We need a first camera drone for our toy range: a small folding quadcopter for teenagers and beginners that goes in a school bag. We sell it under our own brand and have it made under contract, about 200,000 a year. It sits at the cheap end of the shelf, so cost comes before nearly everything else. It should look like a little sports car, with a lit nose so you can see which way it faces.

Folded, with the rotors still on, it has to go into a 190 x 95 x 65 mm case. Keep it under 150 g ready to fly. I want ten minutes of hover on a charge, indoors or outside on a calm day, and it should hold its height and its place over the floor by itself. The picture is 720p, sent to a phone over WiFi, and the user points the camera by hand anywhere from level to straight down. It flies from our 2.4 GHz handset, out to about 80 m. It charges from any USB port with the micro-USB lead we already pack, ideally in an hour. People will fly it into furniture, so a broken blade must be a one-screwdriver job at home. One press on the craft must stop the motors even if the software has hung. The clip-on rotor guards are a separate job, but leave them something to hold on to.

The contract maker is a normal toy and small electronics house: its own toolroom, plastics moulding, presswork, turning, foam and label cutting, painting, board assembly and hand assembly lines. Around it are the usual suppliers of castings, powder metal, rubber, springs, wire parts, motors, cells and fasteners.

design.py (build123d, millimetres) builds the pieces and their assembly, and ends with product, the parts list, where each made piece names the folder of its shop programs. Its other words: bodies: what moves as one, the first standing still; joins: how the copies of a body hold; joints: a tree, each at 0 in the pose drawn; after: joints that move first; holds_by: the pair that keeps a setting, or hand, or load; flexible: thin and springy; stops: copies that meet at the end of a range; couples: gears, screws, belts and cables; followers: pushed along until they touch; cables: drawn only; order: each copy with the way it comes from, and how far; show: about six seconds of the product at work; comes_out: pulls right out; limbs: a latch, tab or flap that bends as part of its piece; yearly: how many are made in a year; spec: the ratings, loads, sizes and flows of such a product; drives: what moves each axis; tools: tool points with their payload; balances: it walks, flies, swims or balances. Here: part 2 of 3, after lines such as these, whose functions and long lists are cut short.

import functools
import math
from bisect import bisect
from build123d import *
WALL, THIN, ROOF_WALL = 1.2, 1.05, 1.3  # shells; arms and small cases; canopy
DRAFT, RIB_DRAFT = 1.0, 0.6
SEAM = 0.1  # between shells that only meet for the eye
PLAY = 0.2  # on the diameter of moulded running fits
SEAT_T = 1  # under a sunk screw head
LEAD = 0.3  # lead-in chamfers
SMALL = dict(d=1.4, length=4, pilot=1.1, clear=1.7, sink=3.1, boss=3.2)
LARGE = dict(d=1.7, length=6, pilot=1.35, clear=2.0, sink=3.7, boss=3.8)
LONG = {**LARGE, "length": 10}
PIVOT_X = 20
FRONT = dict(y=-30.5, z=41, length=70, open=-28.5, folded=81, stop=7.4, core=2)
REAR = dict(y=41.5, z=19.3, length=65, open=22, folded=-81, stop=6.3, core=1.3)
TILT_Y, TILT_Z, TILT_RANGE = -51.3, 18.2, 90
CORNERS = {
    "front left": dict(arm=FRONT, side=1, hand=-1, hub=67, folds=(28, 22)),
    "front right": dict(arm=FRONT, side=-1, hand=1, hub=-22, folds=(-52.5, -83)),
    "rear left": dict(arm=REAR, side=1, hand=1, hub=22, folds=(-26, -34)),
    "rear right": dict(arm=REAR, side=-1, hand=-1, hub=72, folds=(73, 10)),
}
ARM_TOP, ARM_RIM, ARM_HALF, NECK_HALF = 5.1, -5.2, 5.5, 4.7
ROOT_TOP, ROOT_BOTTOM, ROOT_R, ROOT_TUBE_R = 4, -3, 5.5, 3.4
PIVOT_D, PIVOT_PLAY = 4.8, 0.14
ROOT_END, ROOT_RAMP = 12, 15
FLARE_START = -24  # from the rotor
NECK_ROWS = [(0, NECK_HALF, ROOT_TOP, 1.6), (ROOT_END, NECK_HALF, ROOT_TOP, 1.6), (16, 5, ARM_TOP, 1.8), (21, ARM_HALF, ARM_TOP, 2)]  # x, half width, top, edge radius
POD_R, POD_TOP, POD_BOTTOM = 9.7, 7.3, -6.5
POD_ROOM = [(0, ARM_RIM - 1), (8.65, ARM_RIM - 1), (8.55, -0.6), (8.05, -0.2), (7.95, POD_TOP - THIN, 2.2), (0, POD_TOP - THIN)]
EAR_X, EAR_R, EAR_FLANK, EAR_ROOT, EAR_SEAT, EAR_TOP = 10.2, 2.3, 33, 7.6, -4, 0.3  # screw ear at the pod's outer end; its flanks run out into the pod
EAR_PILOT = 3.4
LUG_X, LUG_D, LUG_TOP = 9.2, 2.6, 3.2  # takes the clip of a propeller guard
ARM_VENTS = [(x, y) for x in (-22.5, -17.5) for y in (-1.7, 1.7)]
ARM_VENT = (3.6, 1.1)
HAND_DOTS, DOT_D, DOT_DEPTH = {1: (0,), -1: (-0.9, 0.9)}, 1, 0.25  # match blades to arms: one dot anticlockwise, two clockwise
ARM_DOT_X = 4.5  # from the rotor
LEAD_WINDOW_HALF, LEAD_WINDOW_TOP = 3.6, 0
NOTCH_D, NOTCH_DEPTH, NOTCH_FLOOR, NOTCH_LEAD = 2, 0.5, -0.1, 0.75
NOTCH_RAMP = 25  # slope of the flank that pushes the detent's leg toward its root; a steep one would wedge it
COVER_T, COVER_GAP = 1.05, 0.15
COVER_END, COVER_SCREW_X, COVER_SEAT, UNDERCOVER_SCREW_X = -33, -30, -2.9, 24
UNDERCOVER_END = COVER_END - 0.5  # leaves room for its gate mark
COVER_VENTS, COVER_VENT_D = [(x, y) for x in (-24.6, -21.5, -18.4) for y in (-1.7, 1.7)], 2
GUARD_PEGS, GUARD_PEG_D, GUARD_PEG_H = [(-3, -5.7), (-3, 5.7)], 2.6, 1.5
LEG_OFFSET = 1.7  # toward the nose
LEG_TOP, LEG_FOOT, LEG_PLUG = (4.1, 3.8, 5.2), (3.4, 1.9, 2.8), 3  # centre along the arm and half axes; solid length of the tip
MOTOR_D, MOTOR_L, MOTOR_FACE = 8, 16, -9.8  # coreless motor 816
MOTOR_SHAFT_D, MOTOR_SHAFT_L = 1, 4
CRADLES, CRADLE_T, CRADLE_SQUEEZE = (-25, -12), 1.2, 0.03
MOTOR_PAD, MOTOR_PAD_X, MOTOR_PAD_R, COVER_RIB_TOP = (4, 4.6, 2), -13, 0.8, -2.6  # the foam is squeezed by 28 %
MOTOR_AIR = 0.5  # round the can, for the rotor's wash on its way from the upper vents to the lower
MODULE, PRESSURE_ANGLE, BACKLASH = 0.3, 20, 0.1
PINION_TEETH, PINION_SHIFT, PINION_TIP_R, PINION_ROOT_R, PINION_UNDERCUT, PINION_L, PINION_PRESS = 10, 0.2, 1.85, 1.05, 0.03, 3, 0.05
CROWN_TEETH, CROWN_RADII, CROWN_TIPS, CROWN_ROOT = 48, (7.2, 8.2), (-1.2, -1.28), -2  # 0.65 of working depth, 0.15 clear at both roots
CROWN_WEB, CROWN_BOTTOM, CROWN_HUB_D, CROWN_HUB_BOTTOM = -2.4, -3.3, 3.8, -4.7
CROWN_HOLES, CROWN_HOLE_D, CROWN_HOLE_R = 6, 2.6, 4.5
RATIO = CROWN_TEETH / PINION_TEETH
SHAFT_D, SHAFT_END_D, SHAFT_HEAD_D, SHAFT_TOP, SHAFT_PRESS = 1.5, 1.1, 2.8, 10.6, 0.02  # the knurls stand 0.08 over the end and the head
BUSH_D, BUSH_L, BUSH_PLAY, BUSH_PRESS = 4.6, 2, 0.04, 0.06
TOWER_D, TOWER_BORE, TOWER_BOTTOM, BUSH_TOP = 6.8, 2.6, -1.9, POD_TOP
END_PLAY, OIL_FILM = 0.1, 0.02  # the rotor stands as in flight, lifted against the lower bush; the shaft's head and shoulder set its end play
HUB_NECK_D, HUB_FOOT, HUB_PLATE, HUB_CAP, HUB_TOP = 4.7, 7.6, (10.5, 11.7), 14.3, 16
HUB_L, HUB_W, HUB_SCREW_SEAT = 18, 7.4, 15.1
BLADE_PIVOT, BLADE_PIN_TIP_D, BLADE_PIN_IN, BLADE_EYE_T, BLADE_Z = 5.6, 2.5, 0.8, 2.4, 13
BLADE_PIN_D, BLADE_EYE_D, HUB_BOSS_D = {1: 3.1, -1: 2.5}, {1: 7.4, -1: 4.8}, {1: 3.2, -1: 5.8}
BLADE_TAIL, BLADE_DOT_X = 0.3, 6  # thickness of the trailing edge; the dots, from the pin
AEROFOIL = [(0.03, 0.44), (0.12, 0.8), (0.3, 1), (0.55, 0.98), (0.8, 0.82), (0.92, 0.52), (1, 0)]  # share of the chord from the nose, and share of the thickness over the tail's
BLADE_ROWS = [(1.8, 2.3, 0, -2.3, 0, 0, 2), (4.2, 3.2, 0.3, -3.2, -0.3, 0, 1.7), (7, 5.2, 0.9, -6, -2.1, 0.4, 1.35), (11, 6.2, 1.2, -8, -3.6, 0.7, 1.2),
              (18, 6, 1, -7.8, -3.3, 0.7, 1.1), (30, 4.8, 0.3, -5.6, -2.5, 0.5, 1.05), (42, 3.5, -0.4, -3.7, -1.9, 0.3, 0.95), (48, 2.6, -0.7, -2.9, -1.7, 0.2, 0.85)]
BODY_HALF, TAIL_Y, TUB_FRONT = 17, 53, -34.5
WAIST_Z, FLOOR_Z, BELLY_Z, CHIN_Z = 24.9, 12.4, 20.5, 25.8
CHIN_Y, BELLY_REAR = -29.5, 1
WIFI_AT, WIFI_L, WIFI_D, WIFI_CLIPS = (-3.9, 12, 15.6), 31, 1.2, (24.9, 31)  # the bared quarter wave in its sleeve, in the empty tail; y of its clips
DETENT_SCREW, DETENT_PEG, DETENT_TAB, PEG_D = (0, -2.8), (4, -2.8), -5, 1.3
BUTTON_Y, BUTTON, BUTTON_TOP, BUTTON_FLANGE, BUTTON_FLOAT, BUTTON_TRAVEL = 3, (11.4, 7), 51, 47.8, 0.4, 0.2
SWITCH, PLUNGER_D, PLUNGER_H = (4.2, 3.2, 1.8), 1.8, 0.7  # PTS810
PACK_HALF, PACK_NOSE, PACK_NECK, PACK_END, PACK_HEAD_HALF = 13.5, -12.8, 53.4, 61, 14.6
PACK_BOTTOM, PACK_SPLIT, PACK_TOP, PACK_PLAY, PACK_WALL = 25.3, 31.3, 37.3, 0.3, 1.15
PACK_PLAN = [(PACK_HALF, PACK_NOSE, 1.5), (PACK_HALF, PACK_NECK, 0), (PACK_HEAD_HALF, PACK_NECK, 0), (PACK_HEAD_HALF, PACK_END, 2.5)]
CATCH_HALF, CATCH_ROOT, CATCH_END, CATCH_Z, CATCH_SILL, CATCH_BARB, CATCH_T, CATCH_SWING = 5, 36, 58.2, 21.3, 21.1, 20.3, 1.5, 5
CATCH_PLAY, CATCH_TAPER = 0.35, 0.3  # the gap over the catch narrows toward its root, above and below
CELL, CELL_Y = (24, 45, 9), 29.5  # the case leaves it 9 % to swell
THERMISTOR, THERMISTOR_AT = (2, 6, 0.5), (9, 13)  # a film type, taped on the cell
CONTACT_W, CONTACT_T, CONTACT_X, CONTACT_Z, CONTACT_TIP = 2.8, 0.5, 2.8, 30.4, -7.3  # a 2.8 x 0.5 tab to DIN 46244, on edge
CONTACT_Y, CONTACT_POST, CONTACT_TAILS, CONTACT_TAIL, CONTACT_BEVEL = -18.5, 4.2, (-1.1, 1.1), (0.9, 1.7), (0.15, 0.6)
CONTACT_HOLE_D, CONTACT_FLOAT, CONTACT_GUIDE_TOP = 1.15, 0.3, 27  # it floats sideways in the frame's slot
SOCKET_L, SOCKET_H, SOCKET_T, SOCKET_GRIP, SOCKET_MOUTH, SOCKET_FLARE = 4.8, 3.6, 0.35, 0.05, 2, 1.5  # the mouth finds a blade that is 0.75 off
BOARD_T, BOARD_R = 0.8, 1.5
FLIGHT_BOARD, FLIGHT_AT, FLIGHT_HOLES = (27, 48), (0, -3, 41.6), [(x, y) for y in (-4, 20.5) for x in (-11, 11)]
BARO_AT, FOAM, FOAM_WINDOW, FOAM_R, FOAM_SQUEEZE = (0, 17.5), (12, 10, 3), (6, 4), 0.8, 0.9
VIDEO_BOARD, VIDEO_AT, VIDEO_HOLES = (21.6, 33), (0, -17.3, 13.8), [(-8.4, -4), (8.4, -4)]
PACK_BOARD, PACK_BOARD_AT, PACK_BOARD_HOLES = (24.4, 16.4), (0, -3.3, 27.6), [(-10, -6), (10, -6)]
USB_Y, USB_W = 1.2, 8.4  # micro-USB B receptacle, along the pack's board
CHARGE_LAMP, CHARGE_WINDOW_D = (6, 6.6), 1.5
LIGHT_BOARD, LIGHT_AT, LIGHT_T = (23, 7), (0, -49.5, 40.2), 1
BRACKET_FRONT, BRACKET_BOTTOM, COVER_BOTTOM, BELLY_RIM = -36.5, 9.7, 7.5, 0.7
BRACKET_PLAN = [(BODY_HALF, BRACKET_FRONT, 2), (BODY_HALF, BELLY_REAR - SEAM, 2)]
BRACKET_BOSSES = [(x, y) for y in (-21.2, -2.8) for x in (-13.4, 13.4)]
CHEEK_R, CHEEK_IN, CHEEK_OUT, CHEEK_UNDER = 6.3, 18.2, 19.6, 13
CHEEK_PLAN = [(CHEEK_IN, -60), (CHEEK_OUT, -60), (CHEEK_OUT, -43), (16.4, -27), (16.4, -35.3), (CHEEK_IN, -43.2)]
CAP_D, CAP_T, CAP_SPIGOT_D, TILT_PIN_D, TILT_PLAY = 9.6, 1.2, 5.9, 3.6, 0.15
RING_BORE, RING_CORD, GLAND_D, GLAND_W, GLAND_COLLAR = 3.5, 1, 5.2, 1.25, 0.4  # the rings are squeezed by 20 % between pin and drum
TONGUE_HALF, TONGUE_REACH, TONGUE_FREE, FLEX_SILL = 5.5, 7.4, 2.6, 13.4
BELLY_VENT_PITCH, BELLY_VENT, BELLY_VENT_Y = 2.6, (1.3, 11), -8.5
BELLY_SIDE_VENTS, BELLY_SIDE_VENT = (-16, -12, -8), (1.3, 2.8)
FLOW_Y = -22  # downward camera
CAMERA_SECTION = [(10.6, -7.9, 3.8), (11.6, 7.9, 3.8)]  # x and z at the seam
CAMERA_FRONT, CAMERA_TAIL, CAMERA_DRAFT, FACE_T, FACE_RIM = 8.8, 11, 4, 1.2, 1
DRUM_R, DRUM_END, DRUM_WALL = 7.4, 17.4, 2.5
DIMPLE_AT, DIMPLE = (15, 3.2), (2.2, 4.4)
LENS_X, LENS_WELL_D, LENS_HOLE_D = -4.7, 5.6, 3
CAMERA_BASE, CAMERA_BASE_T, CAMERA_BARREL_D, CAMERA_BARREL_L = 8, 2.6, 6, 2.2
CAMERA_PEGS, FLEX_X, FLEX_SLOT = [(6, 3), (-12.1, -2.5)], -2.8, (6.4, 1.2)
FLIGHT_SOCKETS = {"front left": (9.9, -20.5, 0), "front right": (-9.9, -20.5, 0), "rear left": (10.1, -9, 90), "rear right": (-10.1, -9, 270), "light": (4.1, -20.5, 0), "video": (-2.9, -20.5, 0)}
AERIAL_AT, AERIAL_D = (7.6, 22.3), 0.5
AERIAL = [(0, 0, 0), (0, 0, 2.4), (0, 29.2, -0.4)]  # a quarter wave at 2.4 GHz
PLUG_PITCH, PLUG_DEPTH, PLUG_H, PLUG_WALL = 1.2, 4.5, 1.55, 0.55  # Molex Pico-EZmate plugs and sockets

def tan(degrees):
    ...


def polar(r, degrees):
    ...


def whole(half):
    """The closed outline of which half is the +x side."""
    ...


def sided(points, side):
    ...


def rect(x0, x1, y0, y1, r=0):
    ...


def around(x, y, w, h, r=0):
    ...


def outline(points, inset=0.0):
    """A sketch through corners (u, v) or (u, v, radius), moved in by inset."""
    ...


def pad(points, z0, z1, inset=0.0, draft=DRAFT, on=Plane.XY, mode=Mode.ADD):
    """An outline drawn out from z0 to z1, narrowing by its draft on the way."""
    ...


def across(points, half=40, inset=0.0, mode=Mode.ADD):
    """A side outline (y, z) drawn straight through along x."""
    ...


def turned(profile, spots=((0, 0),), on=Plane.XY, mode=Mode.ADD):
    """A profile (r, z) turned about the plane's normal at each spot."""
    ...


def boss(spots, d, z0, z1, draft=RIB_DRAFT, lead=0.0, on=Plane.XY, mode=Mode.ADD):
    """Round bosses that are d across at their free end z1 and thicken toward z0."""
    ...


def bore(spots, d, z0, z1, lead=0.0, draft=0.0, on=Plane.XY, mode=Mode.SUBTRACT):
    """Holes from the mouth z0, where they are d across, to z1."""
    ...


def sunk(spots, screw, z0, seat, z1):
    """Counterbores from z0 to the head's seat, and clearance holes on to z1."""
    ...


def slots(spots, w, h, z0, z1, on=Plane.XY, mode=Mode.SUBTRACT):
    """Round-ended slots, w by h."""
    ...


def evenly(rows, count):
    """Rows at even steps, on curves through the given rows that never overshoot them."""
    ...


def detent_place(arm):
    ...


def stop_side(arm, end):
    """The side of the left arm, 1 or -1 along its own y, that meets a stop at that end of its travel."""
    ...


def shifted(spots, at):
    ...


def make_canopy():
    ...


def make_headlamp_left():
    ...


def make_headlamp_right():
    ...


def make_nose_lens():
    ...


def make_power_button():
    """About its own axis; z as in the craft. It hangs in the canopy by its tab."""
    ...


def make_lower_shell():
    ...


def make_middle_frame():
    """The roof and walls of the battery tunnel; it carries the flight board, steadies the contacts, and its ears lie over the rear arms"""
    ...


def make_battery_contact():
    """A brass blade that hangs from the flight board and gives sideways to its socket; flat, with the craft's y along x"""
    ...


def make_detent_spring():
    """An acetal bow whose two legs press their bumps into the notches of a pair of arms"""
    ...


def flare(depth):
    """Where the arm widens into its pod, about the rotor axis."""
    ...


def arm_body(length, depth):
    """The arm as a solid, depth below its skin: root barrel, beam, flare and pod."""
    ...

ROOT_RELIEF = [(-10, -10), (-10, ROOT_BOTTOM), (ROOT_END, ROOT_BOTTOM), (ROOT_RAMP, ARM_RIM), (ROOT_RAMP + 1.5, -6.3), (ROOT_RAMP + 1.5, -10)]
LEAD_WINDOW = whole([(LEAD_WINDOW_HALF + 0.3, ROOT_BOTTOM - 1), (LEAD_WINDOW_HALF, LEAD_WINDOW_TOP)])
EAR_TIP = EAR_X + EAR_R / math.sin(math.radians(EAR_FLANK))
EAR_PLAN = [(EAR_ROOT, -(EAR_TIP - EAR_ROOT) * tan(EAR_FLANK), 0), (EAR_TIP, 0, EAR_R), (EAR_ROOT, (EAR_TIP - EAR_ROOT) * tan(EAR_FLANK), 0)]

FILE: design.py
def arm(spec, side):
    """side: 1 for the left arm, -1 for the right."""
    length, ceiling = spec["length"], ARM_TOP - THIN / 2
    axis, ear = [(length, 0)], [(length + EAR_X, 0)]
    ear_plan, hand = [(length + x, y, r) for x, y, r in EAR_PLAN], next(c["hand"] for c in CORNERS.values() if c["arm"] is spec and c["side"] == side)
    bearings = [180 - side * angle for angle in sorted((spec["open"], spec["folded"]))]  # the first notch has the ramp
    notches = [polar(ROOT_R - NOTCH_DEPTH + NOTCH_D / 2, bearing) for bearing in bearings]
    ramp = Plane((*notches[0], 0), x_dir=(*polar(1, bearings[0] - side * (90 - NOTCH_RAMP)), 0), z_dir=(0, 0, 1))
    posts = [(length + COVER_SCREW_X, 0), (UNDERCOVER_SCREW_X, 0)]
    motor_r, stop, way = MOTOR_D / 2 - CRADLE_SQUEEZE, spec["stop"], side * stop_side(spec, "open")
    with BuildPart() as ribs:  # the motor's cradle and end stops
        for x in CRADLES:
            pad(around(length + x, 0, CRADLE_T, 16), ceiling, -1, draft=RIB_DRAFT)
        pad(whole([(motor_r, -2), (motor_r, motor_r, motor_r)]), length + MOTOR_FACE - MOTOR_L - 1, length, draft=0, on=Plane.YZ, mode=Mode.SUBTRACT)
        for x in (MOTOR_FACE - MOTOR_L - 0.6, MOTOR_FACE + 0.6):
            pad(around(length + x, 0, 1, 16), ceiling, 2.1, draft=0)
        # a cored block leads the open stop's force to the pivot tube; the leads pass under the brace on the other side
        pad(around(stop - 0.7, 0, CRADLE_T, 16), ceiling, LEAD_WINDOW_TOP + 0.2, draft=0)
        pad([(x, way * y) for x, y in ((2.8, -1.1), (stop + 0.2, -1.1), (stop + 0.2, 8), (0, 8), (0, 2.8))], ceiling, ROOT_BOTTOM, draft=RIB_DRAFT)
        add(arm_body(length, THIN / 2), mode=Mode.INTERSECT)
    with BuildPart() as part:
        add(arm_body(length, 0))
        pad(ear_plan, ARM_RIM, EAR_TOP - 0.5)
        pad(ear_plan, EAR_TOP - 0.5, EAR_TOP, (EAR_TOP - 0.5 - ARM_RIM) * tan(DRAFT), 45)
        boss([(length + LUG_X, 0)], LUG_D, EAR_TOP - 1, LUG_TOP, draft=DRAFT, lead=0.4)
        add(arm_body(length, THIN), mode=Mode.SUBTRACT)
        pad(ROOT_RELIEF, -10, 10, draft=0, on=Plane.XZ, mode=Mode.SUBTRACT)
        add(ribs.part)
        # root: pivot tube, window for the leads, and a notch for each end of the fold
        pad(LEAD_WINDOW, -8, -2, draft=0, on=Plane.YZ, mode=Mode.SUBTRACT)
        boss([(0, 0)], 2 * ROOT_TUBE_R - 0.15, ROOT_TOP - THIN, ROOT_BOTTOM)
        r, middle = PIVOT_D / 2, (ROOT_TOP + ROOT_BOTTOM) / 2
        waist = r - (ROOT_TOP - LEAD - middle) * tan(RIB_DRAFT)
        turned([(0, ROOT_BOTTOM), (r + LEAD, ROOT_BOTTOM), (r, ROOT_BOTTOM + LEAD), (waist, middle), (r, ROOT_TOP - LEAD), (r + LEAD, ROOT_TOP), (0, ROOT_TOP)], mode=Mode.SUBTRACT)
        pad(around(NOTCH_D / 2, 0, 2 * NOTCH_D, NOTCH_D, NOTCH_D / 2), NOTCH_FLOOR, ROOT_TOP + 1, draft=-RIB_DRAFT, on=ramp, mode=Mode.SUBTRACT)
        boss(notches[1:], NOTCH_D, ROOT_TOP + 1, NOTCH_FLOOR, mode=Mode.SUBTRACT)
        bore(notches, NOTCH_D + 2 * NOTCH_LEAD, ROOT_TOP, ROOT_TOP - 1, draft=40)  # funnels that spread the spring as it is pushed in
        bore([((stop + 1.6) / 2, way * 2)], spec["core"], ROOT_BOTTOM, ROOT_TOP - THIN, draft=RIB_DRAFT)
        # pod: the tower with its two bush seats
        boss(axis, TOWER_D, POD_TOP - THIN, TOWER_BOTTOM)
        bore(axis, TOWER_BORE, TOWER_BOTTOM, POD_TOP, draft=RIB_DRAFT)
        bore(axis, BUSH_D - BUSH_PRESS, TOWER_BOTTOM, TOWER_BOTTOM + BUSH_L, lead=LEAD)
        bore(axis, BUSH_D - BUSH_PRESS, POD_TOP, BUSH_TOP - BUSH_L, lead=LEAD)
        # screw bosses for the covers, and the motor's vents
        boss(posts, SMALL["boss"], ceiling, COVER_SEAT)
        bore(posts, SMALL["pilot"], COVER_SEAT, COVER_SEAT + 3.8, lead=0.2)
        pad(ear_plan, ARM_RIM - 1, EAR_SEAT, -COVER_GAP, 0, mode=Mode.SUBTRACT)
        bore(ear, SMALL["pilot"], EAR_SEAT, EAR_SEAT + EAR_PILOT, lead=0.2)
        slots(shifted(ARM_VENTS, axis[0]), *ARM_VENT, ARM_TOP - THIN - 0.2, ARM_TOP + 1)
        bore([(length + ARM_DOT_X, y) for y in HAND_DOTS[hand]], DOT_D, POD_TOP, POD_TOP - DOT_DEPTH)
    return part.part


def make_front_arm_left():
    return arm(FRONT, 1)


def make_front_arm_right():
    return arm(FRONT, -1)


def make_rear_arm_left():
    return arm(REAR, 1)


def make_rear_arm_right():
    return arm(REAR, -1)


def undercover(spec):
    """Closes the beam from the root to the gear cover"""
    end, top = spec["length"] + UNDERCOVER_END, ARM_RIM + COVER_T
    narrow, wide = (half - THIN - COVER_GAP - 0.05 for half in (NECK_HALF, ARM_HALF))
    half = [(spec["stop"] + 0.5, narrow), (ROOT_END + 1, narrow), (NECK_ROWS[-1][0] + 0.5, wide), (end, wide)]
    with BuildPart() as cover:
        pad([(0, ROOT_BOTTOM), (ROOT_END, ROOT_BOTTOM), (ROOT_RAMP, ARM_RIM), (end, ARM_RIM), (end, top), (ROOT_RAMP + 0.45, top), (ROOT_END + 0.45, ROOT_BOTTOM + COVER_T), (0, ROOT_BOTTOM + COVER_T)],
            -10, 10, draft=0, on=Plane.XZ)
        pad([*half, *((x, -y) for x, y in reversed(half))], -8, 0, draft=0, mode=Mode.INTERSECT)
        boss([(UNDERCOVER_SCREW_X, 0)], SMALL["sink"] + 2.4, top, COVER_SEAT, draft=0)
        sunk([(UNDERCOVER_SCREW_X, 0)], SMALL, ARM_RIM, COVER_SEAT - SEAT_T, COVER_SEAT)
    return cover.part


def make_front_undercover():
    return undercover(FRONT)


def make_rear_undercover():
    return undercover(REAR)


def leg_section(row, offset, z, inset=0.0):
    x, along, over = row
    return Plane.XY.offset(z) * Pos(x, offset) * Rot(0, 0, 90) * Face(Wire([Edge.make_ellipse(over - inset, along - inset)]))


def leg_room(leg, depth):
    """The hollow of a leg, depth below its skin, down to the solid tip."""
    floor, offset = -FRONT["z"], leg * LEG_OFFSET
    row = lambda z: [foot + (head - foot) * (z - floor) / (POD_BOTTOM - floor) for foot, head in zip(LEG_FOOT, LEG_TOP)]
    with BuildPart() as room:
        loft([leg_section(row(z), offset, z, depth) for z in (POD_BOTTOM + THIN + 0.1, floor + LEG_PLUG + depth)], ruled=True)
    return room.part


PAD_POCKET = around(MOTOR_PAD_X, 0, MOTOR_PAD[0] + 0.4, MOTOR_PAD[1] + 0.4, MOTOR_PAD_R)


def gear_cover(leg=0):
    """Closes the pod and carries the foam that presses the motor into its cradle; about the rotor axis. leg: 1 or -1, the side of the arm to which the leg is offset."""
    top, screw, ear = ARM_RIM + COVER_T, [(COVER_SCREW_X, 0)], [(EAR_X, 0)]
    inner = POD_ROOM[1][0] - COVER_GAP - 0.05
    with BuildPart() as cover:
        add(flare(THIN + COVER_GAP))
        pad(rect(-40, 0, -10, 10), ARM_RIM, top, draft=0, mode=Mode.INTERSECT)
        half = ARM_HALF - THIN - COVER_GAP - 0.05
        pad(rect(COVER_END, FLARE_START + 0.5, -half, half), ARM_RIM, top, draft=0)
        turned([(0, POD_BOTTOM), (POD_R - 0.1, POD_BOTTOM, 0.9), (POD_R, ARM_RIM), (inner, ARM_RIM), (inner, top), (0, top)])
        pad(EAR_PLAN, POD_BOTTOM, EAR_SEAT, draft=0)  # below the rim it is a gusset each side of the screw's head
        pad(rect(EAR_X + 0.1, EAR_TIP, -4, 4), ARM_RIM, POD_BOTTOM, draft=0, mode=Mode.SUBTRACT)
        boss(screw, SMALL["sink"] + 2.4, top, COVER_SEAT, draft=0)
        boss(GUARD_PEGS, GUARD_PEG_D, POD_BOTTOM, POD_BOTTOM - GUARD_PEG_H, draft=5, lead=LEAD)
        # a rib on each side of the motor, and the foam's pocket
        for side in (1, -1):
            pad(rect(COVER_SCREW_X - 1, -inner, side * (half - THIN), side * half), top, COVER_RIB_TOP, draft=0)
        for side in (1, -1):  # bevelled, to let the air past the can
            foot, lean = polar(MOTOR_D / 2 + MOTOR_AIR, -42), tan(48)
            pad(sided([(foot[0] - 1, foot[1] - lean), (foot[0] + 1, foot[1] + lean), (foot[0] - 1, foot[1] + lean)], side), MOTOR_FACE - MOTOR_L, 0, draft=0, on=Plane.YZ, mode=Mode.SUBTRACT)
        pad(rect(PAD_POCKET[0][0] - WALL, 1 - POD_R, PAD_POCKET[0][1] - WALL, WALL - PAD_POCKET[0][1], 1), ARM_RIM, POD_BOTTOM, draft=0)
        pad(PAD_POCKET, top, POD_BOTTOM + THIN, draft=0, mode=Mode.SUBTRACT)
        bore([(0, 0)], 2 * (inner - 1), top, POD_BOTTOM + THIN)
        if leg:
            loft([leg_section(row, leg * LEG_OFFSET, z) for row, z in ((LEG_TOP, POD_BOTTOM), (LEG_FOOT, -FRONT["z"]))], ruled=True)
            add(leg_room(leg, THIN + 0.1), mode=Mode.SUBTRACT)
        sunk(screw, SMALL, ARM_RIM, COVER_SEAT - SEAT_T, COVER_SEAT)
        sunk(ear, SMALL, POD_BOTTOM, ARM_RIM, EAR_SEAT)
        bore(COVER_VENTS, COVER_VENT_D, ARM_RIM, top)
    return cover.part


def make_leg_cover_left():
    return gear_cover(-1)


def make_leg_cover_right():
    return gear_cover(1)


def make_rear_gear_cover():
    return gear_cover()


def make_motor_pad():
    with BuildPart() as foam:
        pad(around(0, 0, *MOTOR_PAD[:2], MOTOR_PAD_R), 0, MOTOR_PAD[2], draft=0)
    return foam.part


# ---------------------------------------------------------------- rotor drive
BASE_R = MODULE * PINION_TEETH / 2 * math.cos(math.radians(PRESSURE_ANGLE))


def half_tooth(r):
    """Half the angle, in radians, of a pinion's tooth at radius r."""
    involute = lambda a: math.tan(a) - a
    thickness = MODULE * (math.pi / 2 + 2 * PINION_SHIFT * tan(PRESSURE_ANGLE)) - BACKLASH / 2
    return thickness / (MODULE * PINION_TEETH) + involute(math.radians(PRESSURE_ANGLE)) - involute(math.acos(min(BASE_R / r, 1)))


def make_pinion():
    """Involute teeth about z; one tooth points to +x."""
    radii, pitch = (BASE_R, (BASE_R + PINION_TIP_R) / 2, PINION_TIP_R), 360 / PINION_TEETH
    edges = []
    for k in range(PINION_TEETH):
        at = lambda r, way, turn=k: polar(r, turn * pitch + way * math.degrees(half_tooth(r)))
        root = lambda way, turn=k: polar(PINION_ROOT_R, turn * pitch + way * math.degrees(half_tooth(BASE_R) - PINION_UNDERCUT / PINION_ROOT_R))
        edges += [Edge.make_line(root(-1), at(BASE_R, -1)), Edge.make_three_point_arc(*(at(r, -1) for r in radii)),
                  Edge.make_line(at(PINION_TIP_R, -1), at(PINION_TIP_R, 1)), Edge.make_three_point_arc(*(at(r, 1) for r in reversed(radii))),
                  Edge.make_line(at(BASE_R, 1), root(1)), Edge.make_line(root(1), root(-1, k + 1))]
    with BuildPart() as pinion:
        extrude(Face(Wire(edges)), PINION_L, dir=(0, 0, 1))
        bore([(0, 0)], MOTOR_SHAFT_D - PINION_PRESS, 0, PINION_L, lead=0.15)
    return pinion.part


def crown_section(r, tip):
    """A crown tooth at radius r: the rack that the pinion would roll on there."""
    rolling = r / RATIO
    slope = math.tan(math.acos(BASE_R / rolling))
    half = math.pi * r / CROWN_TEETH - rolling * half_tooth(rolling) - BACKLASH / 2
    return Plane.YZ.offset(r) * outline(whole([(half - (z + rolling) * slope, z) for z in (CROWN_ROOT - 0.02, tip)]))


def make_crown_gear():
    """On the arm's z; a tooth space points to the motor."""
    inner, outer = CROWN_RADII
    hub, top = CROWN_HUB_D / 2, TOWER_BOTTOM - OIL_FILM
    with BuildPart(mode=Mode.PRIVATE) as tooth:
        loft([crown_section(r, tip) for r, tip in zip(CROWN_RADII, CROWN_TIPS)], ruled=True)
    with BuildPart() as gear:
        turned([(0, CROWN_HUB_BOTTOM), (hub, CROWN_HUB_BOTTOM), (hub, CROWN_BOTTOM), (outer + 0.1, CROWN_BOTTOM), (outer + 0.1, CROWN_ROOT), (inner - 0.1, CROWN_ROOT),
                (inner - 0.1, CROWN_WEB), (hub, CROWN_WEB), (hub, top), (0, top)])
        with PolarLocations(0, CROWN_TEETH, start_angle=180 / CROWN_TEETH):
            add(tooth.part)
        bore([polar(CROWN_HOLE_R, k * 360 / CROWN_HOLES) for k in range(CROWN_HOLES)], CROWN_HOLE_D, CROWN_BOTTOM, CROWN_WEB)
        bore([(0, 0)], SHAFT_END_D - SHAFT_PRESS, top, CROWN_HUB_BOTTOM)
    return gear.part


SHAFT_SHOULDER, SHAFT_NECK = TOWER_BOTTOM - OIL_FILM, BUSH_TOP + END_PLAY
SHAFT_PROFILE = [(0, CROWN_HUB_BOTTOM), (SHAFT_END_D / 2 - 0.2, CROWN_HUB_BOTTOM), (SHAFT_END_D / 2, CROWN_HUB_BOTTOM + LEAD), (SHAFT_END_D / 2, SHAFT_SHOULDER), (SHAFT_D / 2, SHAFT_SHOULDER),
                 (SHAFT_D / 2, SHAFT_NECK), (SHAFT_HEAD_D / 2, SHAFT_NECK), (SHAFT_HEAD_D / 2, SHAFT_TOP - LEAD), (SHAFT_HEAD_D / 2 - 0.15, SHAFT_TOP), (0, SHAFT_TOP)]


def make_rotor_shaft():
    """The hub is pressed down onto its knurled head, and the crown gear up to the shoulder of its knurled end, which is thin enough to pass through the bushes."""
    with BuildPart() as shaft:
        turned(SHAFT_PROFILE)
    return shaft.part


def make_bush():
    with BuildPart() as bush:
        Cylinder(BUSH_D / 2, BUSH_L, align=(Align.CENTER, Align.CENTER, Align.MIN))
        chamfer(bush.edges().filter_by(GeomType.CIRCLE), 0.15)
        bore([(0, 0)], SHAFT_D + BUSH_PLAY, 0, BUSH_L)
    return bush.part


def make_motor():
    """The can of an 816 coreless motor; its face is at z = 0 and its shaft points to +z."""
    with BuildPart() as motor:
        boss([(0, 0)], MOTOR_D, -MOTOR_L, 0, draft=0, lead=LEAD)
        bore([(0, 0)], MOTOR_D - 1.6, -1.5, 1.5 - MOTOR_L)
        bore([(0, 0)], MOTOR_SHAFT_D + 0.04, 0, 0.5 - MOTOR_L)
    return motor.part


def make_motor_rotor():
    """The motor's cup winding on its shaft."""
    with BuildPart() as rotor:
        boss([(0, 0)], MOTOR_SHAFT_D, 0.6 - MOTOR_L, MOTOR_SHAFT_L, draft=0, lead=0.15)
        boss([(0, 0)], MOTOR_D - 2, 1.6 - MOTOR_L, -1.6, draft=0)
    return rotor.part


# ---------------------------------------------------------------- propeller
BLADE_PINS = [(BLADE_PIVOT, 0), (-BLADE_PIVOT, 0)]


def hub(hand):
    """Takes only the blades of its own hand; the pins' tips are alike, so that one cap fits both hubs."""
    with BuildPart() as part:
        slots([(0, 0)], HUB_L, HUB_W, *HUB_PLATE, mode=Mode.ADD)
        boss([(0, 0)], HUB_NECK_D, HUB_PLATE[0], HUB_FOOT, draft=DRAFT, lead=0.2)
        boss([(0, 0)], HUB_BOSS_D[hand], HUB_PLATE[1], HUB_CAP, draft=0)
        boss(BLADE_PINS, BLADE_PIN_TIP_D, HUB_PLATE[1], HUB_CAP + BLADE_PIN_IN - 0.1, draft=0, lead=LEAD)
        if BLADE_PIN_D[hand] > BLADE_PIN_TIP_D:
            boss(BLADE_PINS, BLADE_PIN_D[hand], HUB_PLATE[1], HUB_CAP - 0.1, draft=0)
        bore([(0, 0)], SHAFT_HEAD_D - SHAFT_PRESS, HUB_FOOT, SHAFT_TOP, lead=0.1)
        bore([(0, 0)], SMALL["pilot"], HUB_CAP, SHAFT_TOP, lead=0.2)
    return part.part


def make_hub_cw():
    return hub(-1)


def make_hub_ccw():
    return hub(1)


def make_hub_cap():
    """Keyed on the two blade pins, so that the rotor's torque never reaches its screw."""
    with BuildPart() as cap:
        slots([(0, 0)], HUB_L, HUB_W, HUB_CAP, HUB_TOP, mode=Mode.ADD)
        fillet(cap.edges().group_by(Axis.Z)[-1], 0.4)
        bore(BLADE_PINS, BLADE_PIN_TIP_D + 0.15, HUB_CAP, HUB_CAP + BLADE_PIN_IN)
        sunk([(0, 0)], SMALL, HUB_TOP, HUB_SCREW_SEAT, HUB_CAP)
    return cap.part

def on_camber(row, share):
    """The point of a blade's camber line at that share of the chord from the nose."""
    x, lead_y, lead_z, trail_y, trail_z, camber, _ = row
    return Vector(x, lead_y + (trail_y - lead_y) * share, lead_z + (trail_z - lead_z) * share + 4 * camber * share * (1 - share))


def blade_section(row):
    """An aerofoil: from the thin tail over the back, round the nose and home along the underside."""
    skin = lambda way: [on_camber(row, s) + Vector(0, 0, way * (BLADE_TAIL + (row[-1] - BLADE_TAIL) * t) / 2) for s, t in AEROFOIL]
    points, steps = [*reversed(skin(1)), on_camber(row, 0), *skin(-1)], [math.sqrt(s) for s, _ in AEROFOIL]
    return Face(Wire([Edge.make_spline(points, parameters=[*(-s for s in reversed(steps)), 0, *steps]), Edge.make_line(points[-1], points[0])]))


def blade(hand):
    """About its pin. With hand 1 the leading edge is toward +y, and it lifts when it turns anticlockwise."""
    rows = evenly(BLADE_ROWS, 20)
    row = min(rows, key=lambda row: abs(row[0] - BLADE_DOT_X))
    with BuildPart() as part:
        loft([blade_section(row) for row in rows])
        Cylinder(BLADE_EYE_D[hand] / 2, BLADE_EYE_T, rotation=(0, 0, 180))
        for y in HAND_DOTS[hand]:
            spot = on_camber(row, 0.4 - y / (row[1] - row[3]))
            bore([(spot.X, spot.Y)], DOT_D, BLADE_EYE_T, spot.Z + row[-1] / 2 - DOT_DEPTH - 0.1)
        bore([(0, 0)], BLADE_PIN_D[hand] + PLAY, -BLADE_EYE_T / 2, BLADE_EYE_T / 2, lead=0.2)
        if hand < 0:
            mirror(about=Plane.XZ, mode=Mode.REPLACE)
    return part.part


def make_blade_ccw():
    return blade(1)


def make_blade_cw():
    return blade(-1)


# ---------------------------------------------------------------- camera bracket and belly cover
BRACKET_TOP = CHIN_Z - SEAM - 0.2
TONGUE_TOP = TILT_Z - TONGUE_REACH
# The bracket's upper edge from the side, and the port above its tongue
BRACKET_EDGE = [(CHIN_Y - 0.45, 40), (CHIN_Y - 0.45, BRACKET_TOP), (CHIN_Y - 0.15, BELLY_Z), (10, BELLY_Z), (10, 40)]
FLEX_PORT = whole([(TONGUE_HALF + 0.2, FLEX_SILL), (TONGUE_HALF + 1.2, 30)])
TONGUE_SIDE = [(TILT_Y + TONGUE_REACH, BRACKET_BOTTOM), (BRACKET_FRONT + 0.8, BRACKET_BOTTOM), (BRACKET_FRONT + 0.8, FLEX_SILL), (BRACKET_FRONT - 0.4, FLEX_SILL),
               (TILT_Y + TONGUE_REACH + TONGUE_FREE, TONGUE_TOP), (TILT_Y + TONGUE_REACH, TONGUE_TOP)]
CHEEK_SIDE = [(TILT_Y - CHEEK_R, TILT_Z - CHEEK_R, CHEEK_R), (TILT_Y + 4, TILT_Z - CHEEK_R), (BRACKET_FRONT - 2, CHEEK_UNDER + 1.5), (BRACKET_FRONT + 2, CHEEK_UNDER + 1.5), (BRACKET_FRONT + 3, BRACKET_BOTTOM + 0.5),
              (-25, BRACKET_BOTTOM + 0.5), (-25, BRACKET_TOP), (TILT_Y + 8, BRACKET_TOP), (TILT_Y + 1, TILT_Z + CHEEK_R), (TILT_Y - CHEEK_R, TILT_Z + CHEEK_R, CHEEK_R)]


@functools.cache
def bracket_body(depth):
    over = bool(depth)
    with BuildPart() as body:
        pad(whole(BRACKET_PLAN), BRACKET_TOP + over, BRACKET_BOTTOM - over, depth - over * tan(DRAFT))
    return body.part


def make_camera_bracket():
    with BuildPart() as cheeks:
        for side in (1, -1):
            pad(sided(CHEEK_PLAN, side), BRACKET_TOP, BRACKET_BOTTOM, -(BRACKET_TOP - TILT_Z) * tan(RIB_DRAFT), RIB_DRAFT)
        across(CHEEK_SIDE, mode=Mode.INTERSECT)
    with BuildPart() as bracket:
        add(bracket_body(0))
        add(cheeks.part)
        add(bracket_body(WALL), mode=Mode.SUBTRACT)
        pad(FLEX_PORT, -BRACKET_FRONT - 3, -BRACKET_FRONT + 1, draft=0, on=Plane.XZ, mode=Mode.SUBTRACT)
        # the tongue stops the pod level and straight down
        across(TONGUE_SIDE, TONGUE_HALF)
        boss(BRACKET_BOSSES, LARGE["boss"], BRACKET_BOTTOM, BELLY_Z)
        for x, y in BRACKET_BOSSES:  # ribs tie the bosses to the walls
            pad(around(x + math.copysign(1.7, x), y, 2.4, 1.3), BRACKET_BOTTOM, BELLY_Z - 0.5, draft=RIB_DRAFT)
        across(BRACKET_EDGE, mode=Mode.SUBTRACT)
        bore(BRACKET_BOSSES, LARGE["pilot"], BELLY_Z, BELLY_Z - 5.4, LEAD, RIB_DRAFT)
        bore(BRACKET_BOSSES, SMALL["pilot"], BRACKET_BOTTOM, BRACKET_BOTTOM + 3.8, lead=0.2)
        bore([(TILT_Y, TILT_Z)], CAP_SPIGOT_D + 0.1, -30, 30, on=Plane.YZ)
    return bracket.part


BELLY_INSET = (BRACKET_TOP - BRACKET_BOTTOM) * tan(DRAFT)
BELLY_FLOOR = COVER_BOTTOM + WALL
FLOW_POCKET = CAMERA_BASE + 0.3
FLOW_SEAT = COVER_BOTTOM + 0.3 + CAMERA_BARREL_L


def make_belly_cover():
    """Carries the video board and the downward camera. Its underside is."""
    plan, holes = whole(BRACKET_PLAN), shifted(VIDEO_HOLES, VIDEO_AT)
    with BuildPart() as cover:
        pad(plan, BRACKET_BOTTOM, BRACKET_BOTTOM - BELLY_RIM, BELLY_INSET, 0)
        pad(plan, BRACKET_BOTTOM - BELLY_RIM, COVER_BOTTOM, BELLY_INSET, 20)
        pad(plan, BRACKET_BOTTOM, BELLY_FLOOR, BELLY_INSET + WALL + 0.3, 15, mode=Mode.SUBTRACT)
        boss(BRACKET_BOSSES, SMALL["sink"] + 2.2, BELLY_FLOOR, BRACKET_BOTTOM, draft=0)
        sunk(BRACKET_BOSSES, SMALL, COVER_BOTTOM, BRACKET_BOTTOM - SEAT_T, BRACKET_BOTTOM)
        for y in (BRACKET_FRONT + BELLY_INSET + WALL + 0.65, BRACKET_PLAN[1][1] - BELLY_INSET - WALL - 0.65):  # tongues set it in the bracket
            pad(rect(-9, 9, y - 0.5, y + 0.5), BELLY_FLOOR - 0.2, BRACKET_BOTTOM + 0.9, draft=0)
        boss(holes, SMALL["boss"], BELLY_FLOOR, VIDEO_AT[2])
        bore(holes, SMALL["pilot"], VIDEO_AT[2], BELLY_FLOOR + 0.5, lead=0.2)
        boss([(x, VIDEO_AT[1] + 13) for x, _ in holes], 2, BELLY_FLOOR, VIDEO_AT[2])
        pad(around(0, FLOW_Y, FLOW_POCKET + 2.6, FLOW_POCKET + 2.6, 1), BELLY_FLOOR, FLOW_SEAT + 1.2, draft=0)
        pad(around(0, FLOW_Y, FLOW_POCKET, FLOW_POCKET), FLOW_SEAT, FLOW_SEAT + 2, draft=0, mode=Mode.SUBTRACT)
        bore([(0, FLOW_Y)], CAMERA_BARREL_D + 0.2, COVER_BOTTOM, FLOW_SEAT, lead=LEAD)
        slots([(k * BELLY_VENT_PITCH, BELLY_VENT_Y) for k in range(-2, 3)], *BELLY_VENT, COVER_BOTTOM, BELLY_FLOOR)
        slots([(side * 12.5, y) for side in (1, -1) for y in BELLY_SIDE_VENTS], *BELLY_SIDE_VENT, COVER_BOTTOM, BELLY_FLOOR)
    return cover.part


CAP_SEAT, GLAND_FLOOR = CHEEK_OUT + 0.05, DRUM_END - GLAND_COLLAR - GLAND_W


def make_cheek_cap():
    """The disc that shows on the cheek, a spigot in the cheek's eye, and the pod's pivot pin, which carries its friction ring in ahead of a collar; z points outward."""
    r, reach = CAP_D / 2, CAP_SEAT - DRUM_END + DRUM_WALL + 0.6
    spigot, collar = CAP_SEAT - DRUM_END - TILT_PLAY, CAP_SEAT - DRUM_END + GLAND_COLLAR
    with BuildPart() as cap:
        turned([(0, 0), (r, 0), (r, CAP_T, 0.5), (0, CAP_T)])
        boss([(0, 0)], CAP_SPIGOT_D, 0, -spigot, draft=0, lead=0.1)
        boss([(0, 0)], GLAND_D - PLAY, -spigot, -collar, draft=0)
        boss([(0, 0)], TILT_PIN_D, -collar, -reach, draft=0, lead=LEAD)
        bore([(0, 0)], TILT_PIN_D - 2.1, -reach, -0.2)
    return cap.part


def make_friction_ring():
    with BuildPart() as ring:
        Torus((RING_BORE + RING_CORD) / 2, RING_CORD / 2)
    return ring.part


# ---------------------------------------------------------------- camera pod, about its tilt axis; Plane.XZ looks forward
@functools.cache
def pod_body(way, depth):
    """Half of the pod as a solid, depth below its skin: way 1 is the front, -1 the rear."""
    reach, past = (CAMERA_FRONT if way > 0 else CAMERA_TAIL) - depth, bool(depth)
    end = DRUM_END - depth * DRUM_WALL / THIN
    with BuildPart() as drum:
        bore([(0, 0)], 2 * (DRUM_R - depth), -end - 1, end + 1, on=Plane.YZ, mode=Mode.ADD)
        pad(rect(-end, end, -12, 12), -way * past, way * 10, draft=RIB_DRAFT, on=Plane.XZ, mode=Mode.INTERSECT)
    with BuildPart() as body:
        pad(whole(CAMERA_SECTION), -way * past, way * reach, depth - past * tan(CAMERA_DRAFT), CAMERA_DRAFT, Plane.XZ)
        if way < 0:
            fillet(body.edges().group_by(Axis.Y)[-1], 2.6 - depth)
        add(drum.part)
    return body.part


def pod_half(way):
    with BuildPart() as posts:
        boss(CAMERA_PEGS, PEG_D + 2, way * 12, 0, on=Plane.XZ)
        add(pod_body(way, THIN / 2), mode=Mode.INTERSECT)
    with BuildPart() as half:
        add(pod_body(way, 0))
        add(pod_body(way, THIN), mode=Mode.SUBTRACT)
        add(posts.part)
        for side in (1, -1):
            bore([(0, 0)], TILT_PIN_D + PLAY, side * (DRUM_END + 1), side * (DRUM_END - DRUM_WALL - 0.5), on=Plane.YZ)
            bore([(0, 0)], GLAND_D, side * DRUM_END, side * GLAND_FLOOR, lead=0.2, on=Plane.YZ)
    return half.part


CAMERA_SEAT = CAMERA_FRONT - CAMERA_BARREL_L
FACE_PEGS = [(6, -3), (1.8, 3.5)]


def make_pod_front():
    with BuildPart() as dimples:  # the two mock sensors
        slots([(side * DIMPLE_AT[0], DIMPLE_AT[1]) for side in (1, -1)], *DIMPLE, 2, 10, Plane.XZ, Mode.ADD)
        bore([(0, 0)], 2 * (DRUM_R - 0.35), -20, 20, on=Plane.YZ)
    with BuildPart() as front:
        add(pod_half(1))
        add(dimples.part, mode=Mode.SUBTRACT)
        bore(CAMERA_PEGS, PEG_D + 0.1, 0, 5.2, lead=0.2, on=Plane.XZ)
        # the camera's seat, and two ribs that keep its square base level
        pad(around(LENS_X, 0, CAMERA_BASE + 0.4, CAMERA_BASE + 0.4), CAMERA_SEAT, CAMERA_FRONT - 0.5, draft=0, on=Plane.XZ)
        for way in (1, -1):
            z = way * (CAMERA_BASE + 0.1) / 2
            pad([(2 - CAMERA_SEAT, z + way * LEAD), (1.6 - CAMERA_SEAT, z), (0.5 - CAMERA_FRONT, z), (0.5 - CAMERA_FRONT, z + way * THIN), (2 - CAMERA_SEAT, z + way * THIN)],
                LENS_X - 3.4, LENS_X + 3.4, draft=0, on=Plane.YZ)
        bore([(LENS_X, 0)], CAMERA_BARREL_D + 0.1, CAMERA_SEAT, CAMERA_FRONT, lead=LEAD, on=Plane.XZ)
        bore(FACE_PEGS, PEG_D + 0.1, CAMERA_FRONT, CAMERA_FRONT - THIN, on=Plane.XZ)
    return front.part


def make_pod_rear():
    with BuildPart() as rear:
        add(pod_half(-1))
        boss(CAMERA_PEGS, PEG_D, 0, 2, draft=0, lead=0.2, on=Plane.XZ)
        slots([(FLEX_X, -2)], *FLEX_SLOT, -CAMERA_TAIL - 1, 2 - CAMERA_TAIL, Plane.XZ)
    return rear.part


def make_face_plate():
    plan, inset, face = whole(CAMERA_SECTION), CAMERA_FRONT * tan(CAMERA_DRAFT), CAMERA_FRONT + FACE_T
    with BuildPart() as plate:
        pad(plan, CAMERA_FRONT, face + 0.4, inset, CAMERA_DRAFT, Plane.XZ)
        pad(plan, face + 0.4, face, inset + FACE_RIM, 20, Plane.XZ, Mode.SUBTRACT)
        boss(FACE_PEGS, PEG_D, CAMERA_FRONT, CAMERA_FRONT - 1, draft=0, lead=0.2, on=Plane.XZ)
        turned([(0, CAMERA_FRONT), (LENS_HOLE_D / 2, CAMERA_FRONT), (LENS_HOLE_D / 2, face - 0.25), (LENS_WELL_D / 2, face - 0.15), (LENS_WELL_D / 2, face), (0, face)], [(LENS_X, 0)], Plane.XZ, Mode.SUBTRACT)
    return plate.part


def make_camera_module():
    """Sensor holder below z = 0, lens barrel above it."""
    with BuildPart() as camera:
        Box(CAMERA_BASE, CAMERA_BASE, CAMERA_BASE_T, align=(Align.CENTER, Align.CENTER, Align.MAX))
        boss([(0, 0)], CAMERA_BARREL_D, 0, CAMERA_BARREL_L, draft=0, lead=LEAD)
        turned([(0, CAMERA_BARREL_L - 0.3), (0.8, CAMERA_BARREL_L - 0.5), (1.3, CAMERA_BARREL_L), (0, CAMERA_BARREL_L)], mode=Mode.SUBTRACT)
    return camera.part


# ---------------------------------------------------------------- battery pack
PACK_FLOOR, PACK_CEILING = PACK_BOTTOM + 1, PACK_TOP - PACK_WALL
PACK_PEGS = shifted(PACK_BOARD_HOLES, PACK_BOARD_AT)
PACK_DECK = PACK_BOARD_AT[2] + BOARD_T
CATCH_FACE = TAIL_Y - WALL - CATCH_PLAY
# The catch hangs under the closed floor, which also keeps it from being bent too far
CATCH_SIDE = [(CATCH_ROOT - 3, PACK_BOTTOM + 0.3), (CATCH_ROOT - 1.6, CATCH_Z, 1), (CATCH_FACE - 3, CATCH_Z), (CATCH_FACE - 0.6, CATCH_BARB), (CATCH_FACE, CATCH_BARB), (CATCH_FACE, CATCH_Z),
              (TAIL_Y + 1, CATCH_Z), (TAIL_Y + 1.6, CATCH_BARB), (TAIL_Y + 2.4, CATCH_BARB), (TAIL_Y + 2.7, CATCH_Z - 0.4), (TAIL_Y + 3.8, CATCH_Z - 0.4), (TAIL_Y + 4.1, CATCH_BARB), (CATCH_END, CATCH_BARB),
              (CATCH_END, CATCH_Z + CATCH_T - CATCH_TAPER / 2), (CATCH_ROOT, CATCH_Z + CATCH_T + CATCH_TAPER / 2, 0.7), (CATCH_ROOT, PACK_BOTTOM - CATCH_TAPER, 0.7),
              (PACK_END - 0.5, PACK_BOTTOM), (PACK_END - 0.5, PACK_BOTTOM + 0.3)]
TRAY_PORTS, LID_PORTS = ([[(side * CONTACT_X + x, z) for x, z in whole([(SOCKET_MOUTH / 2 - 0.1, end), (SOCKET_MOUTH / 2, PACK_SPLIT + way)])] for side in (1, -1)]
                         for end, way in ((CONTACT_Z - CONTACT_W / 2 - PACK_PLAY - 0.4, 1), (CONTACT_Z + CONTACT_W / 2 + 0.5, -1)))
USB_PORT = [(PACK_BOARD_AT[1] + USB_Y + u, z) for u, z in whole([(USB_W / 2, PACK_DECK - 0.4), (USB_W / 2 + 0.2, PACK_SPLIT + 1)])]


def make_battery_tray():
    with BuildPart() as tray:
        pad(whole(PACK_PLAN), PACK_SPLIT, PACK_BOTTOM)
        pad(whole(PACK_PLAN), PACK_SPLIT, PACK_FLOOR, PACK_WALL, mode=Mode.SUBTRACT)
        across(CATCH_SIDE, CATCH_HALF)
        for port in TRAY_PORTS:
            pad(port, -PACK_NOSE - 2, -PACK_NOSE + 1, draft=0, on=Plane.XZ, mode=Mode.SUBTRACT)
        pad(USB_PORT, PACK_HALF - 2, PACK_HALF + 1, draft=0, on=Plane.YZ, mode=Mode.SUBTRACT)
        boss(PACK_PEGS + [(x, PACK_BOARD_AT[1] + 7) for x in (-3, 10)], 2.6, PACK_FLOOR, PACK_BOARD_AT[2], draft=0)
        boss(PACK_PEGS, PEG_D + 0.3, PACK_BOARD_AT[2], PACK_DECK + 0.6, draft=0, lead=0.2)
    return tray.part


def make_battery_lid():
    with BuildPart() as lid:
        pad(whole(PACK_PLAN), PACK_SPLIT, PACK_TOP)
        pad(whole(PACK_PLAN), PACK_SPLIT, PACK_CEILING, PACK_WALL, mode=Mode.SUBTRACT)
        # tongues set it on the tray
        for side in (1, -1):
            for x, y in ((PACK_HEAD_HALF - PACK_WALL - 0.65, PACK_END - 4.6), (PACK_HALF - PACK_WALL - 0.65, PACK_NOSE + 4)):
                pad(around(side * x, y, 1.2, 3), PACK_CEILING, PACK_SPLIT - 1.2, draft=RIB_DRAFT)
                pad(around(side * (x + 0.6), y, 1.2, 3), PACK_CEILING, PACK_SPLIT, draft=RIB_DRAFT)
        pad(around(0, CELL_Y - CELL[1] / 2 - 0.8, 16, 1.1), PACK_CEILING, PACK_CEILING - 2.8, draft=0)
        pad(around(0, CELL_Y + CELL[1] / 2 + 0.8, 16, 1.1), PACK_CEILING, PACK_CEILING - 2.8, draft=0)
        for port in LID_PORTS:
            pad(port, -PACK_NOSE - 2, -PACK_NOSE + 1, draft=0, on=Plane.XZ, mode=Mode.SUBTRACT)
        bore(shifted([CHARGE_LAMP], PACK_BOARD_AT), CHARGE_WINDOW_D, PACK_TOP, PACK_CEILING)
    return lid.part


def make_cell():
    with BuildPart() as cell:
        Box(*CELL, align=(Align.CENTER, Align.CENTER, Align.MIN))
        fillet(cell.edges().filter_by(Axis.Y), 2)
    return cell.part


def make_thermistor():
    with BuildPart() as thermistor:
        pad(around(0, 0, *THERMISTOR[:2], 0.5), 0, THERMISTOR[2], draft=0)
    return thermistor.part


def make_blade_socket():
    """The fork that grips one contact blade, with its foot on the board; its flared mouth is at y = 0."""
    grip, back = CONTACT_T / 2 - SOCKET_GRIP, CONTACT_T / 2 + 0.25
    jaw = [(SOCKET_MOUTH / 2, 0), (grip, SOCKET_FLARE), (grip, SOCKET_FLARE + 0.5), (back, SOCKET_FLARE + 1.5), (back, SOCKET_L - SOCKET_T)]
    with BuildPart() as socket:
        pad(whole([*((x + SOCKET_T, y) for x, y in jaw[:-1]), (back + SOCKET_T, SOCKET_L)]), 0, SOCKET_H, draft=0)
        pad(whole(jaw), 0, SOCKET_H, draft=0, mode=Mode.SUBTRACT)
        across(rect(-1, SOCKET_FLARE + 1.2, -1, 0.5), mode=Mode.SUBTRACT)
    return socket.part


# ---------------------------------------------------------------- boards and small bought parts
def bare_board(size, holes, d, t=BOARD_T):
    with BuildPart() as board:
        pad(around(0, 0, *size, BOARD_R), 0, t, draft=0)
        if holes:
            bore(holes, d, 0, t)
    return board.part


CONTACT_HOLES = [(side * CONTACT_X, CONTACT_Y - FLIGHT_AT[1] + y) for side in (1, -1) for y in CONTACT_TAILS]


def make_flight_board():
    with BuildPart() as board:
        add(bare_board(FLIGHT_BOARD, FLIGHT_HOLES, SMALL["clear"]))
        bore(CONTACT_HOLES, CONTACT_HOLE_D, 0, BOARD_T)
    return board.part


def make_video_board():
    return bare_board(VIDEO_BOARD, VIDEO_HOLES, SMALL["clear"])


def make_battery_board():
    return bare_board(PACK_BOARD, PACK_BOARD_HOLES, PEG_D + 0.4)


def make_light_board():
    return bare_board(LIGHT_BOARD, [], 0, LIGHT_T)


def make_sensor_foam():
    """A frame round the barometer, so that its adhesive stays off the port."""
    with BuildPart() as foam:
        pad(around(0, 0, *FOAM[:2], FOAM_R), 0, FOAM[2], draft=0)
        pad(around(0, 0, *FOAM_WINDOW, FOAM_R), 0, FOAM[2], draft=0, mode=Mode.SUBTRACT)
    return foam.part


def make_switch():
    with BuildPart() as switch:
        Box(*SWITCH, align=(Align.CENTER, Align.CENTER, Align.MIN))
        bore([(0, 0)], PLUNGER_D + 0.1, SWITCH[2], 0.5)
    return switch.part


def make_switch_plunger():
    with BuildPart() as plunger:
        boss([(0, 0)], PLUNGER_D, 0.5 + BUTTON_TRAVEL, SWITCH[2] + PLUNGER_H, draft=0)
    return plunger.part


def make_radio_aerial():
    with BuildPart() as aerial:
        with BuildLine() as path:
            FilletPolyline(*AERIAL, radius=1.5)
        with BuildSketch():
            Circle(AERIAL_D / 2)
        sweep(path=path.line)
    return aerial.part


def make_wifi_aerial():
    """The radiating end of the coaxial lead, along +y."""
    with BuildPart() as aerial:
        boss([(0, 0)], WIFI_D, 0, -WIFI_L, draft=0, on=Plane.XZ)
    return aerial.part


def plug_outline(poles):
    """The plug in plan; one cut corner keys it."""
    half, back = (poles + 0.6) * PLUG_PITCH / 2, PLUG_DEPTH / 2 - PLUG_WALL
    return [(-half, -PLUG_DEPTH / 2), (half, -PLUG_DEPTH / 2), (half, back - 0.6), (half - 0.6, back), (-half, back)]


def lead_socket(poles):
    with BuildPart() as socket:
        Box((poles + 0.6) * PLUG_PITCH + 2 * PLUG_WALL, PLUG_DEPTH, PLUG_H, align=(Align.CENTER, Align.CENTER, Align.MIN))
        pad(plug_outline(poles), 0.35, PLUG_H, draft=0, mode=Mode.SUBTRACT)
    return socket.part


def lead_plug(poles):
    with BuildPart() as plug:
        pad(plug_outline(poles), 0.35, PLUG_H - 0.1, 0.03, 0)
    return plug.part


def make_lead_socket():
    return lead_socket(2)


def make_lead_plug():
    return lead_plug(2)


def make_light_socket():
    """Three poles, the middle one empty, so that no motor's plug fits it."""
    return lead_socket(3)


def make_light_plug():
    return lead_plug(3)


def make_video_socket():
    return lead_socket(4)


def make_video_plug():
    return lead_plug(4)


def tapping_screw(screw):
    """Pan head with a cross recess; the origin is under the head."""
    d, length = screw["d"], screw["length"]
    with BuildPart() as part:
        turned([(0, -length), (0.1 * d, -length), (d / 2, 0.8 * d - length), (d / 2, 0), (0.95 * d, 0), (0.95 * d, 0.48 * d), (0.66 * d, 0.83 * d), (0, 0.83 * d)])
        with Locations((0, 0, 0.83 * d)):
            for size in ((1.05 * d, 0.25 * d), (0.25 * d, 1.05 * d)):
                Box(*size, d, mode=Mode.SUBTRACT)
    return part.part


def make_small_screw():
    return tapping_screw(SMALL)


def make_large_screw():
    return tapping_screw(LARGE)


def make_long_screw():
    return tapping_screw(LONG)


# ---------------------------------------------------------------- assembly
ROTORS = list(CORNERS.values())


def heading(corner, end="open"):
    angle = corner["arm"][end]
    return angle if corner["side"] > 0 else 180 - angle


def at_pivot(corner):
    return Pos(corner["side"] * PIVOT_X, corner["arm"]["y"], corner["arm"]["z"]) * Rot(0, 0, heading(corner))


def at_pod(corner):
    return at_pivot(corner) * Pos(corner["arm"]["length"], 0, 0)


def at_motor(corner):
    return at_pod(corner) * Pos(MOTOR_FACE, 0, 0) * Rot(0, 90, 0)


def at_hub(corner):
    return Pos(at_pod(corner).position) * Rot(0, 0, corner["hub"])


def at_blade(corner, k):
    return at_hub(corner) * Rot(0, 0, 180 * k) * Pos(BLADE_PIVOT, 0, BLADE_Z) * Rot(0, 0, corner["folds"][k])


def at_socket(name):
    x, y, turn = FLIGHT_SOCKETS[name]
    return Pos(*FLIGHT_AT) * Pos(x, y, BOARD_T) * Rot(0, 0, turn)


UPWARD = Rot(180, 0, 0)  # a screw that is driven from below
AT_CAMERA = Pos(0, TILT_Y, TILT_Z)
FLIGHT_DECK, VIDEO_DECK = FLIGHT_AT[2] + BOARD_T, VIDEO_AT[2] + BOARD_T
SOCKET_Y = PACK_BOARD_AT[1] - PACK_BOARD[1] / 2

if __name__ == "__main__":
    front_undercover, rear_undercover, rear_gear_cover, motor_pad = make_front_undercover(), make_rear_undercover(), make_rear_gear_cover(), make_motor_pad()
    motor, motor_rotor, pinion, crown_gear, rotor_shaft, bush = make_motor(), make_motor_rotor(), make_pinion(), make_crown_gear(), make_rotor_shaft(), make_bush()
    hub_cw, hub_ccw, hub_cap, blade_cw, blade_ccw = make_hub_cw(), make_hub_ccw(), make_hub_cap(), make_blade_cw(), make_blade_ccw()
    detent_spring, contact, cheek_cap, friction_ring, camera_module = make_detent_spring(), make_battery_contact(), make_cheek_cap(), make_friction_ring(), make_camera_module()
    small_screw, large_screw, long_screw, socket, plug, blade_socket = make_small_screw(), make_large_screw(), make_long_screw(), make_lead_socket(), make_lead_plug(), make_blade_socket()
    assembly = Compound(children=[
        Location() * make_lower_shell(),  # Lower shell-1
        Location() * make_middle_frame(),  # Middle frame-1
        Location() * make_canopy(),  # Canopy-1
        Location() * make_headlamp_left(),  # Headlamp left-1
        Location() * make_headlamp_right(),  # Headlamp right-1
        Location() * make_nose_lens(),  # Nose lens-1
        Pos(0, BUTTON_Y) * make_power_button(),  # Power button-1
        *[Pos(*detent_place(spec)) * detent_spring for spec in (FRONT, REAR)],  # Detent spring
        *[Plane.YZ.offset(side * CONTACT_X - CONTACT_T / 2).location * contact for side in (1, -1)],  # Battery contact
        Pos(*FLIGHT_AT) * make_flight_board(),  # Flight board-1
        Pos(0, BUTTON_Y, FLIGHT_DECK) * make_switch(),  # Power switch-1
        Pos(0, BUTTON_Y, FLIGHT_DECK) * make_switch_plunger(),  # Switch plunger-1
        Pos(*shifted([BARO_AT], FLIGHT_AT)[0], FLIGHT_DECK) * make_sensor_foam(),  # Sensor foam-1
        Pos(*shifted([AERIAL_AT], FLIGHT_AT)[0], FLIGHT_DECK) * make_radio_aerial(),  # Radio aerial-1
        *[at_socket(name) * socket for name in CORNERS],  # Lead socket
        *[at_socket(name) * plug for name in CORNERS],  # Lead plug
        at_socket("light") * make_light_socket(),  # Light socket-1
        at_socket("light") * make_light_plug(),  # Light plug-1
        at_socket("video") * make_video_socket(),  # Video socket-1
        at_socket("video") * make_video_plug(),  # Video plug-1
        Pos(*LIGHT_AT) * Rot(90, 0, 0) * make_light_board(),  # Light board-1
        Location() * make_camera_bracket(),  # Camera bracket-1
        Location() * make_belly_cover(),  # Belly cover-1
        Pos(*VIDEO_AT) * make_video_board(),  # Video board-1
        Pos(*WIFI_AT) * make_wifi_aerial(),  # WiFi aerial-1
        Pos(0, FLOW_Y, FLOW_SEAT) * UPWARD * camera_module,  # Flow camera-1
        *[AT_CAMERA * Pos(side * CAP_SEAT, 0) * Rot(0, side * 90, 0) * cheek_cap for side in (1, -1)],  # Cheek cap
        *[AT_CAMERA * Pos(side * (DRUM_END - GLAND_COLLAR - RING_CORD / 2), 0) * Rot(0, 90, 0) * friction_ring for side in (1, -1)],  # Friction ring
        AT_CAMERA * make_pod_front(),  # Camera pod front-1
        AT_CAMERA * make_pod_rear(),  # Camera pod rear-1
        AT_CAMERA * make_face_plate(),  # Camera face plate-1
        AT_CAMERA * Pos(LENS_X, -CAMERA_SEAT) * Rot(90, 0, 0) * camera_module,  # Front camera-1
        Location() * make_battery_tray(),  # Battery tray-1
        Location() * make_battery_lid(),  # Battery lid-1
        Pos(0, CELL_Y, PACK_FLOOR) * make_cell(),  # Cell-1
        Pos(*THERMISTOR_AT, PACK_FLOOR + CELL[2]) * make_thermistor(),  # Cell thermistor-1
        Pos(*PACK_BOARD_AT) * make_battery_board(),  # Battery board-1
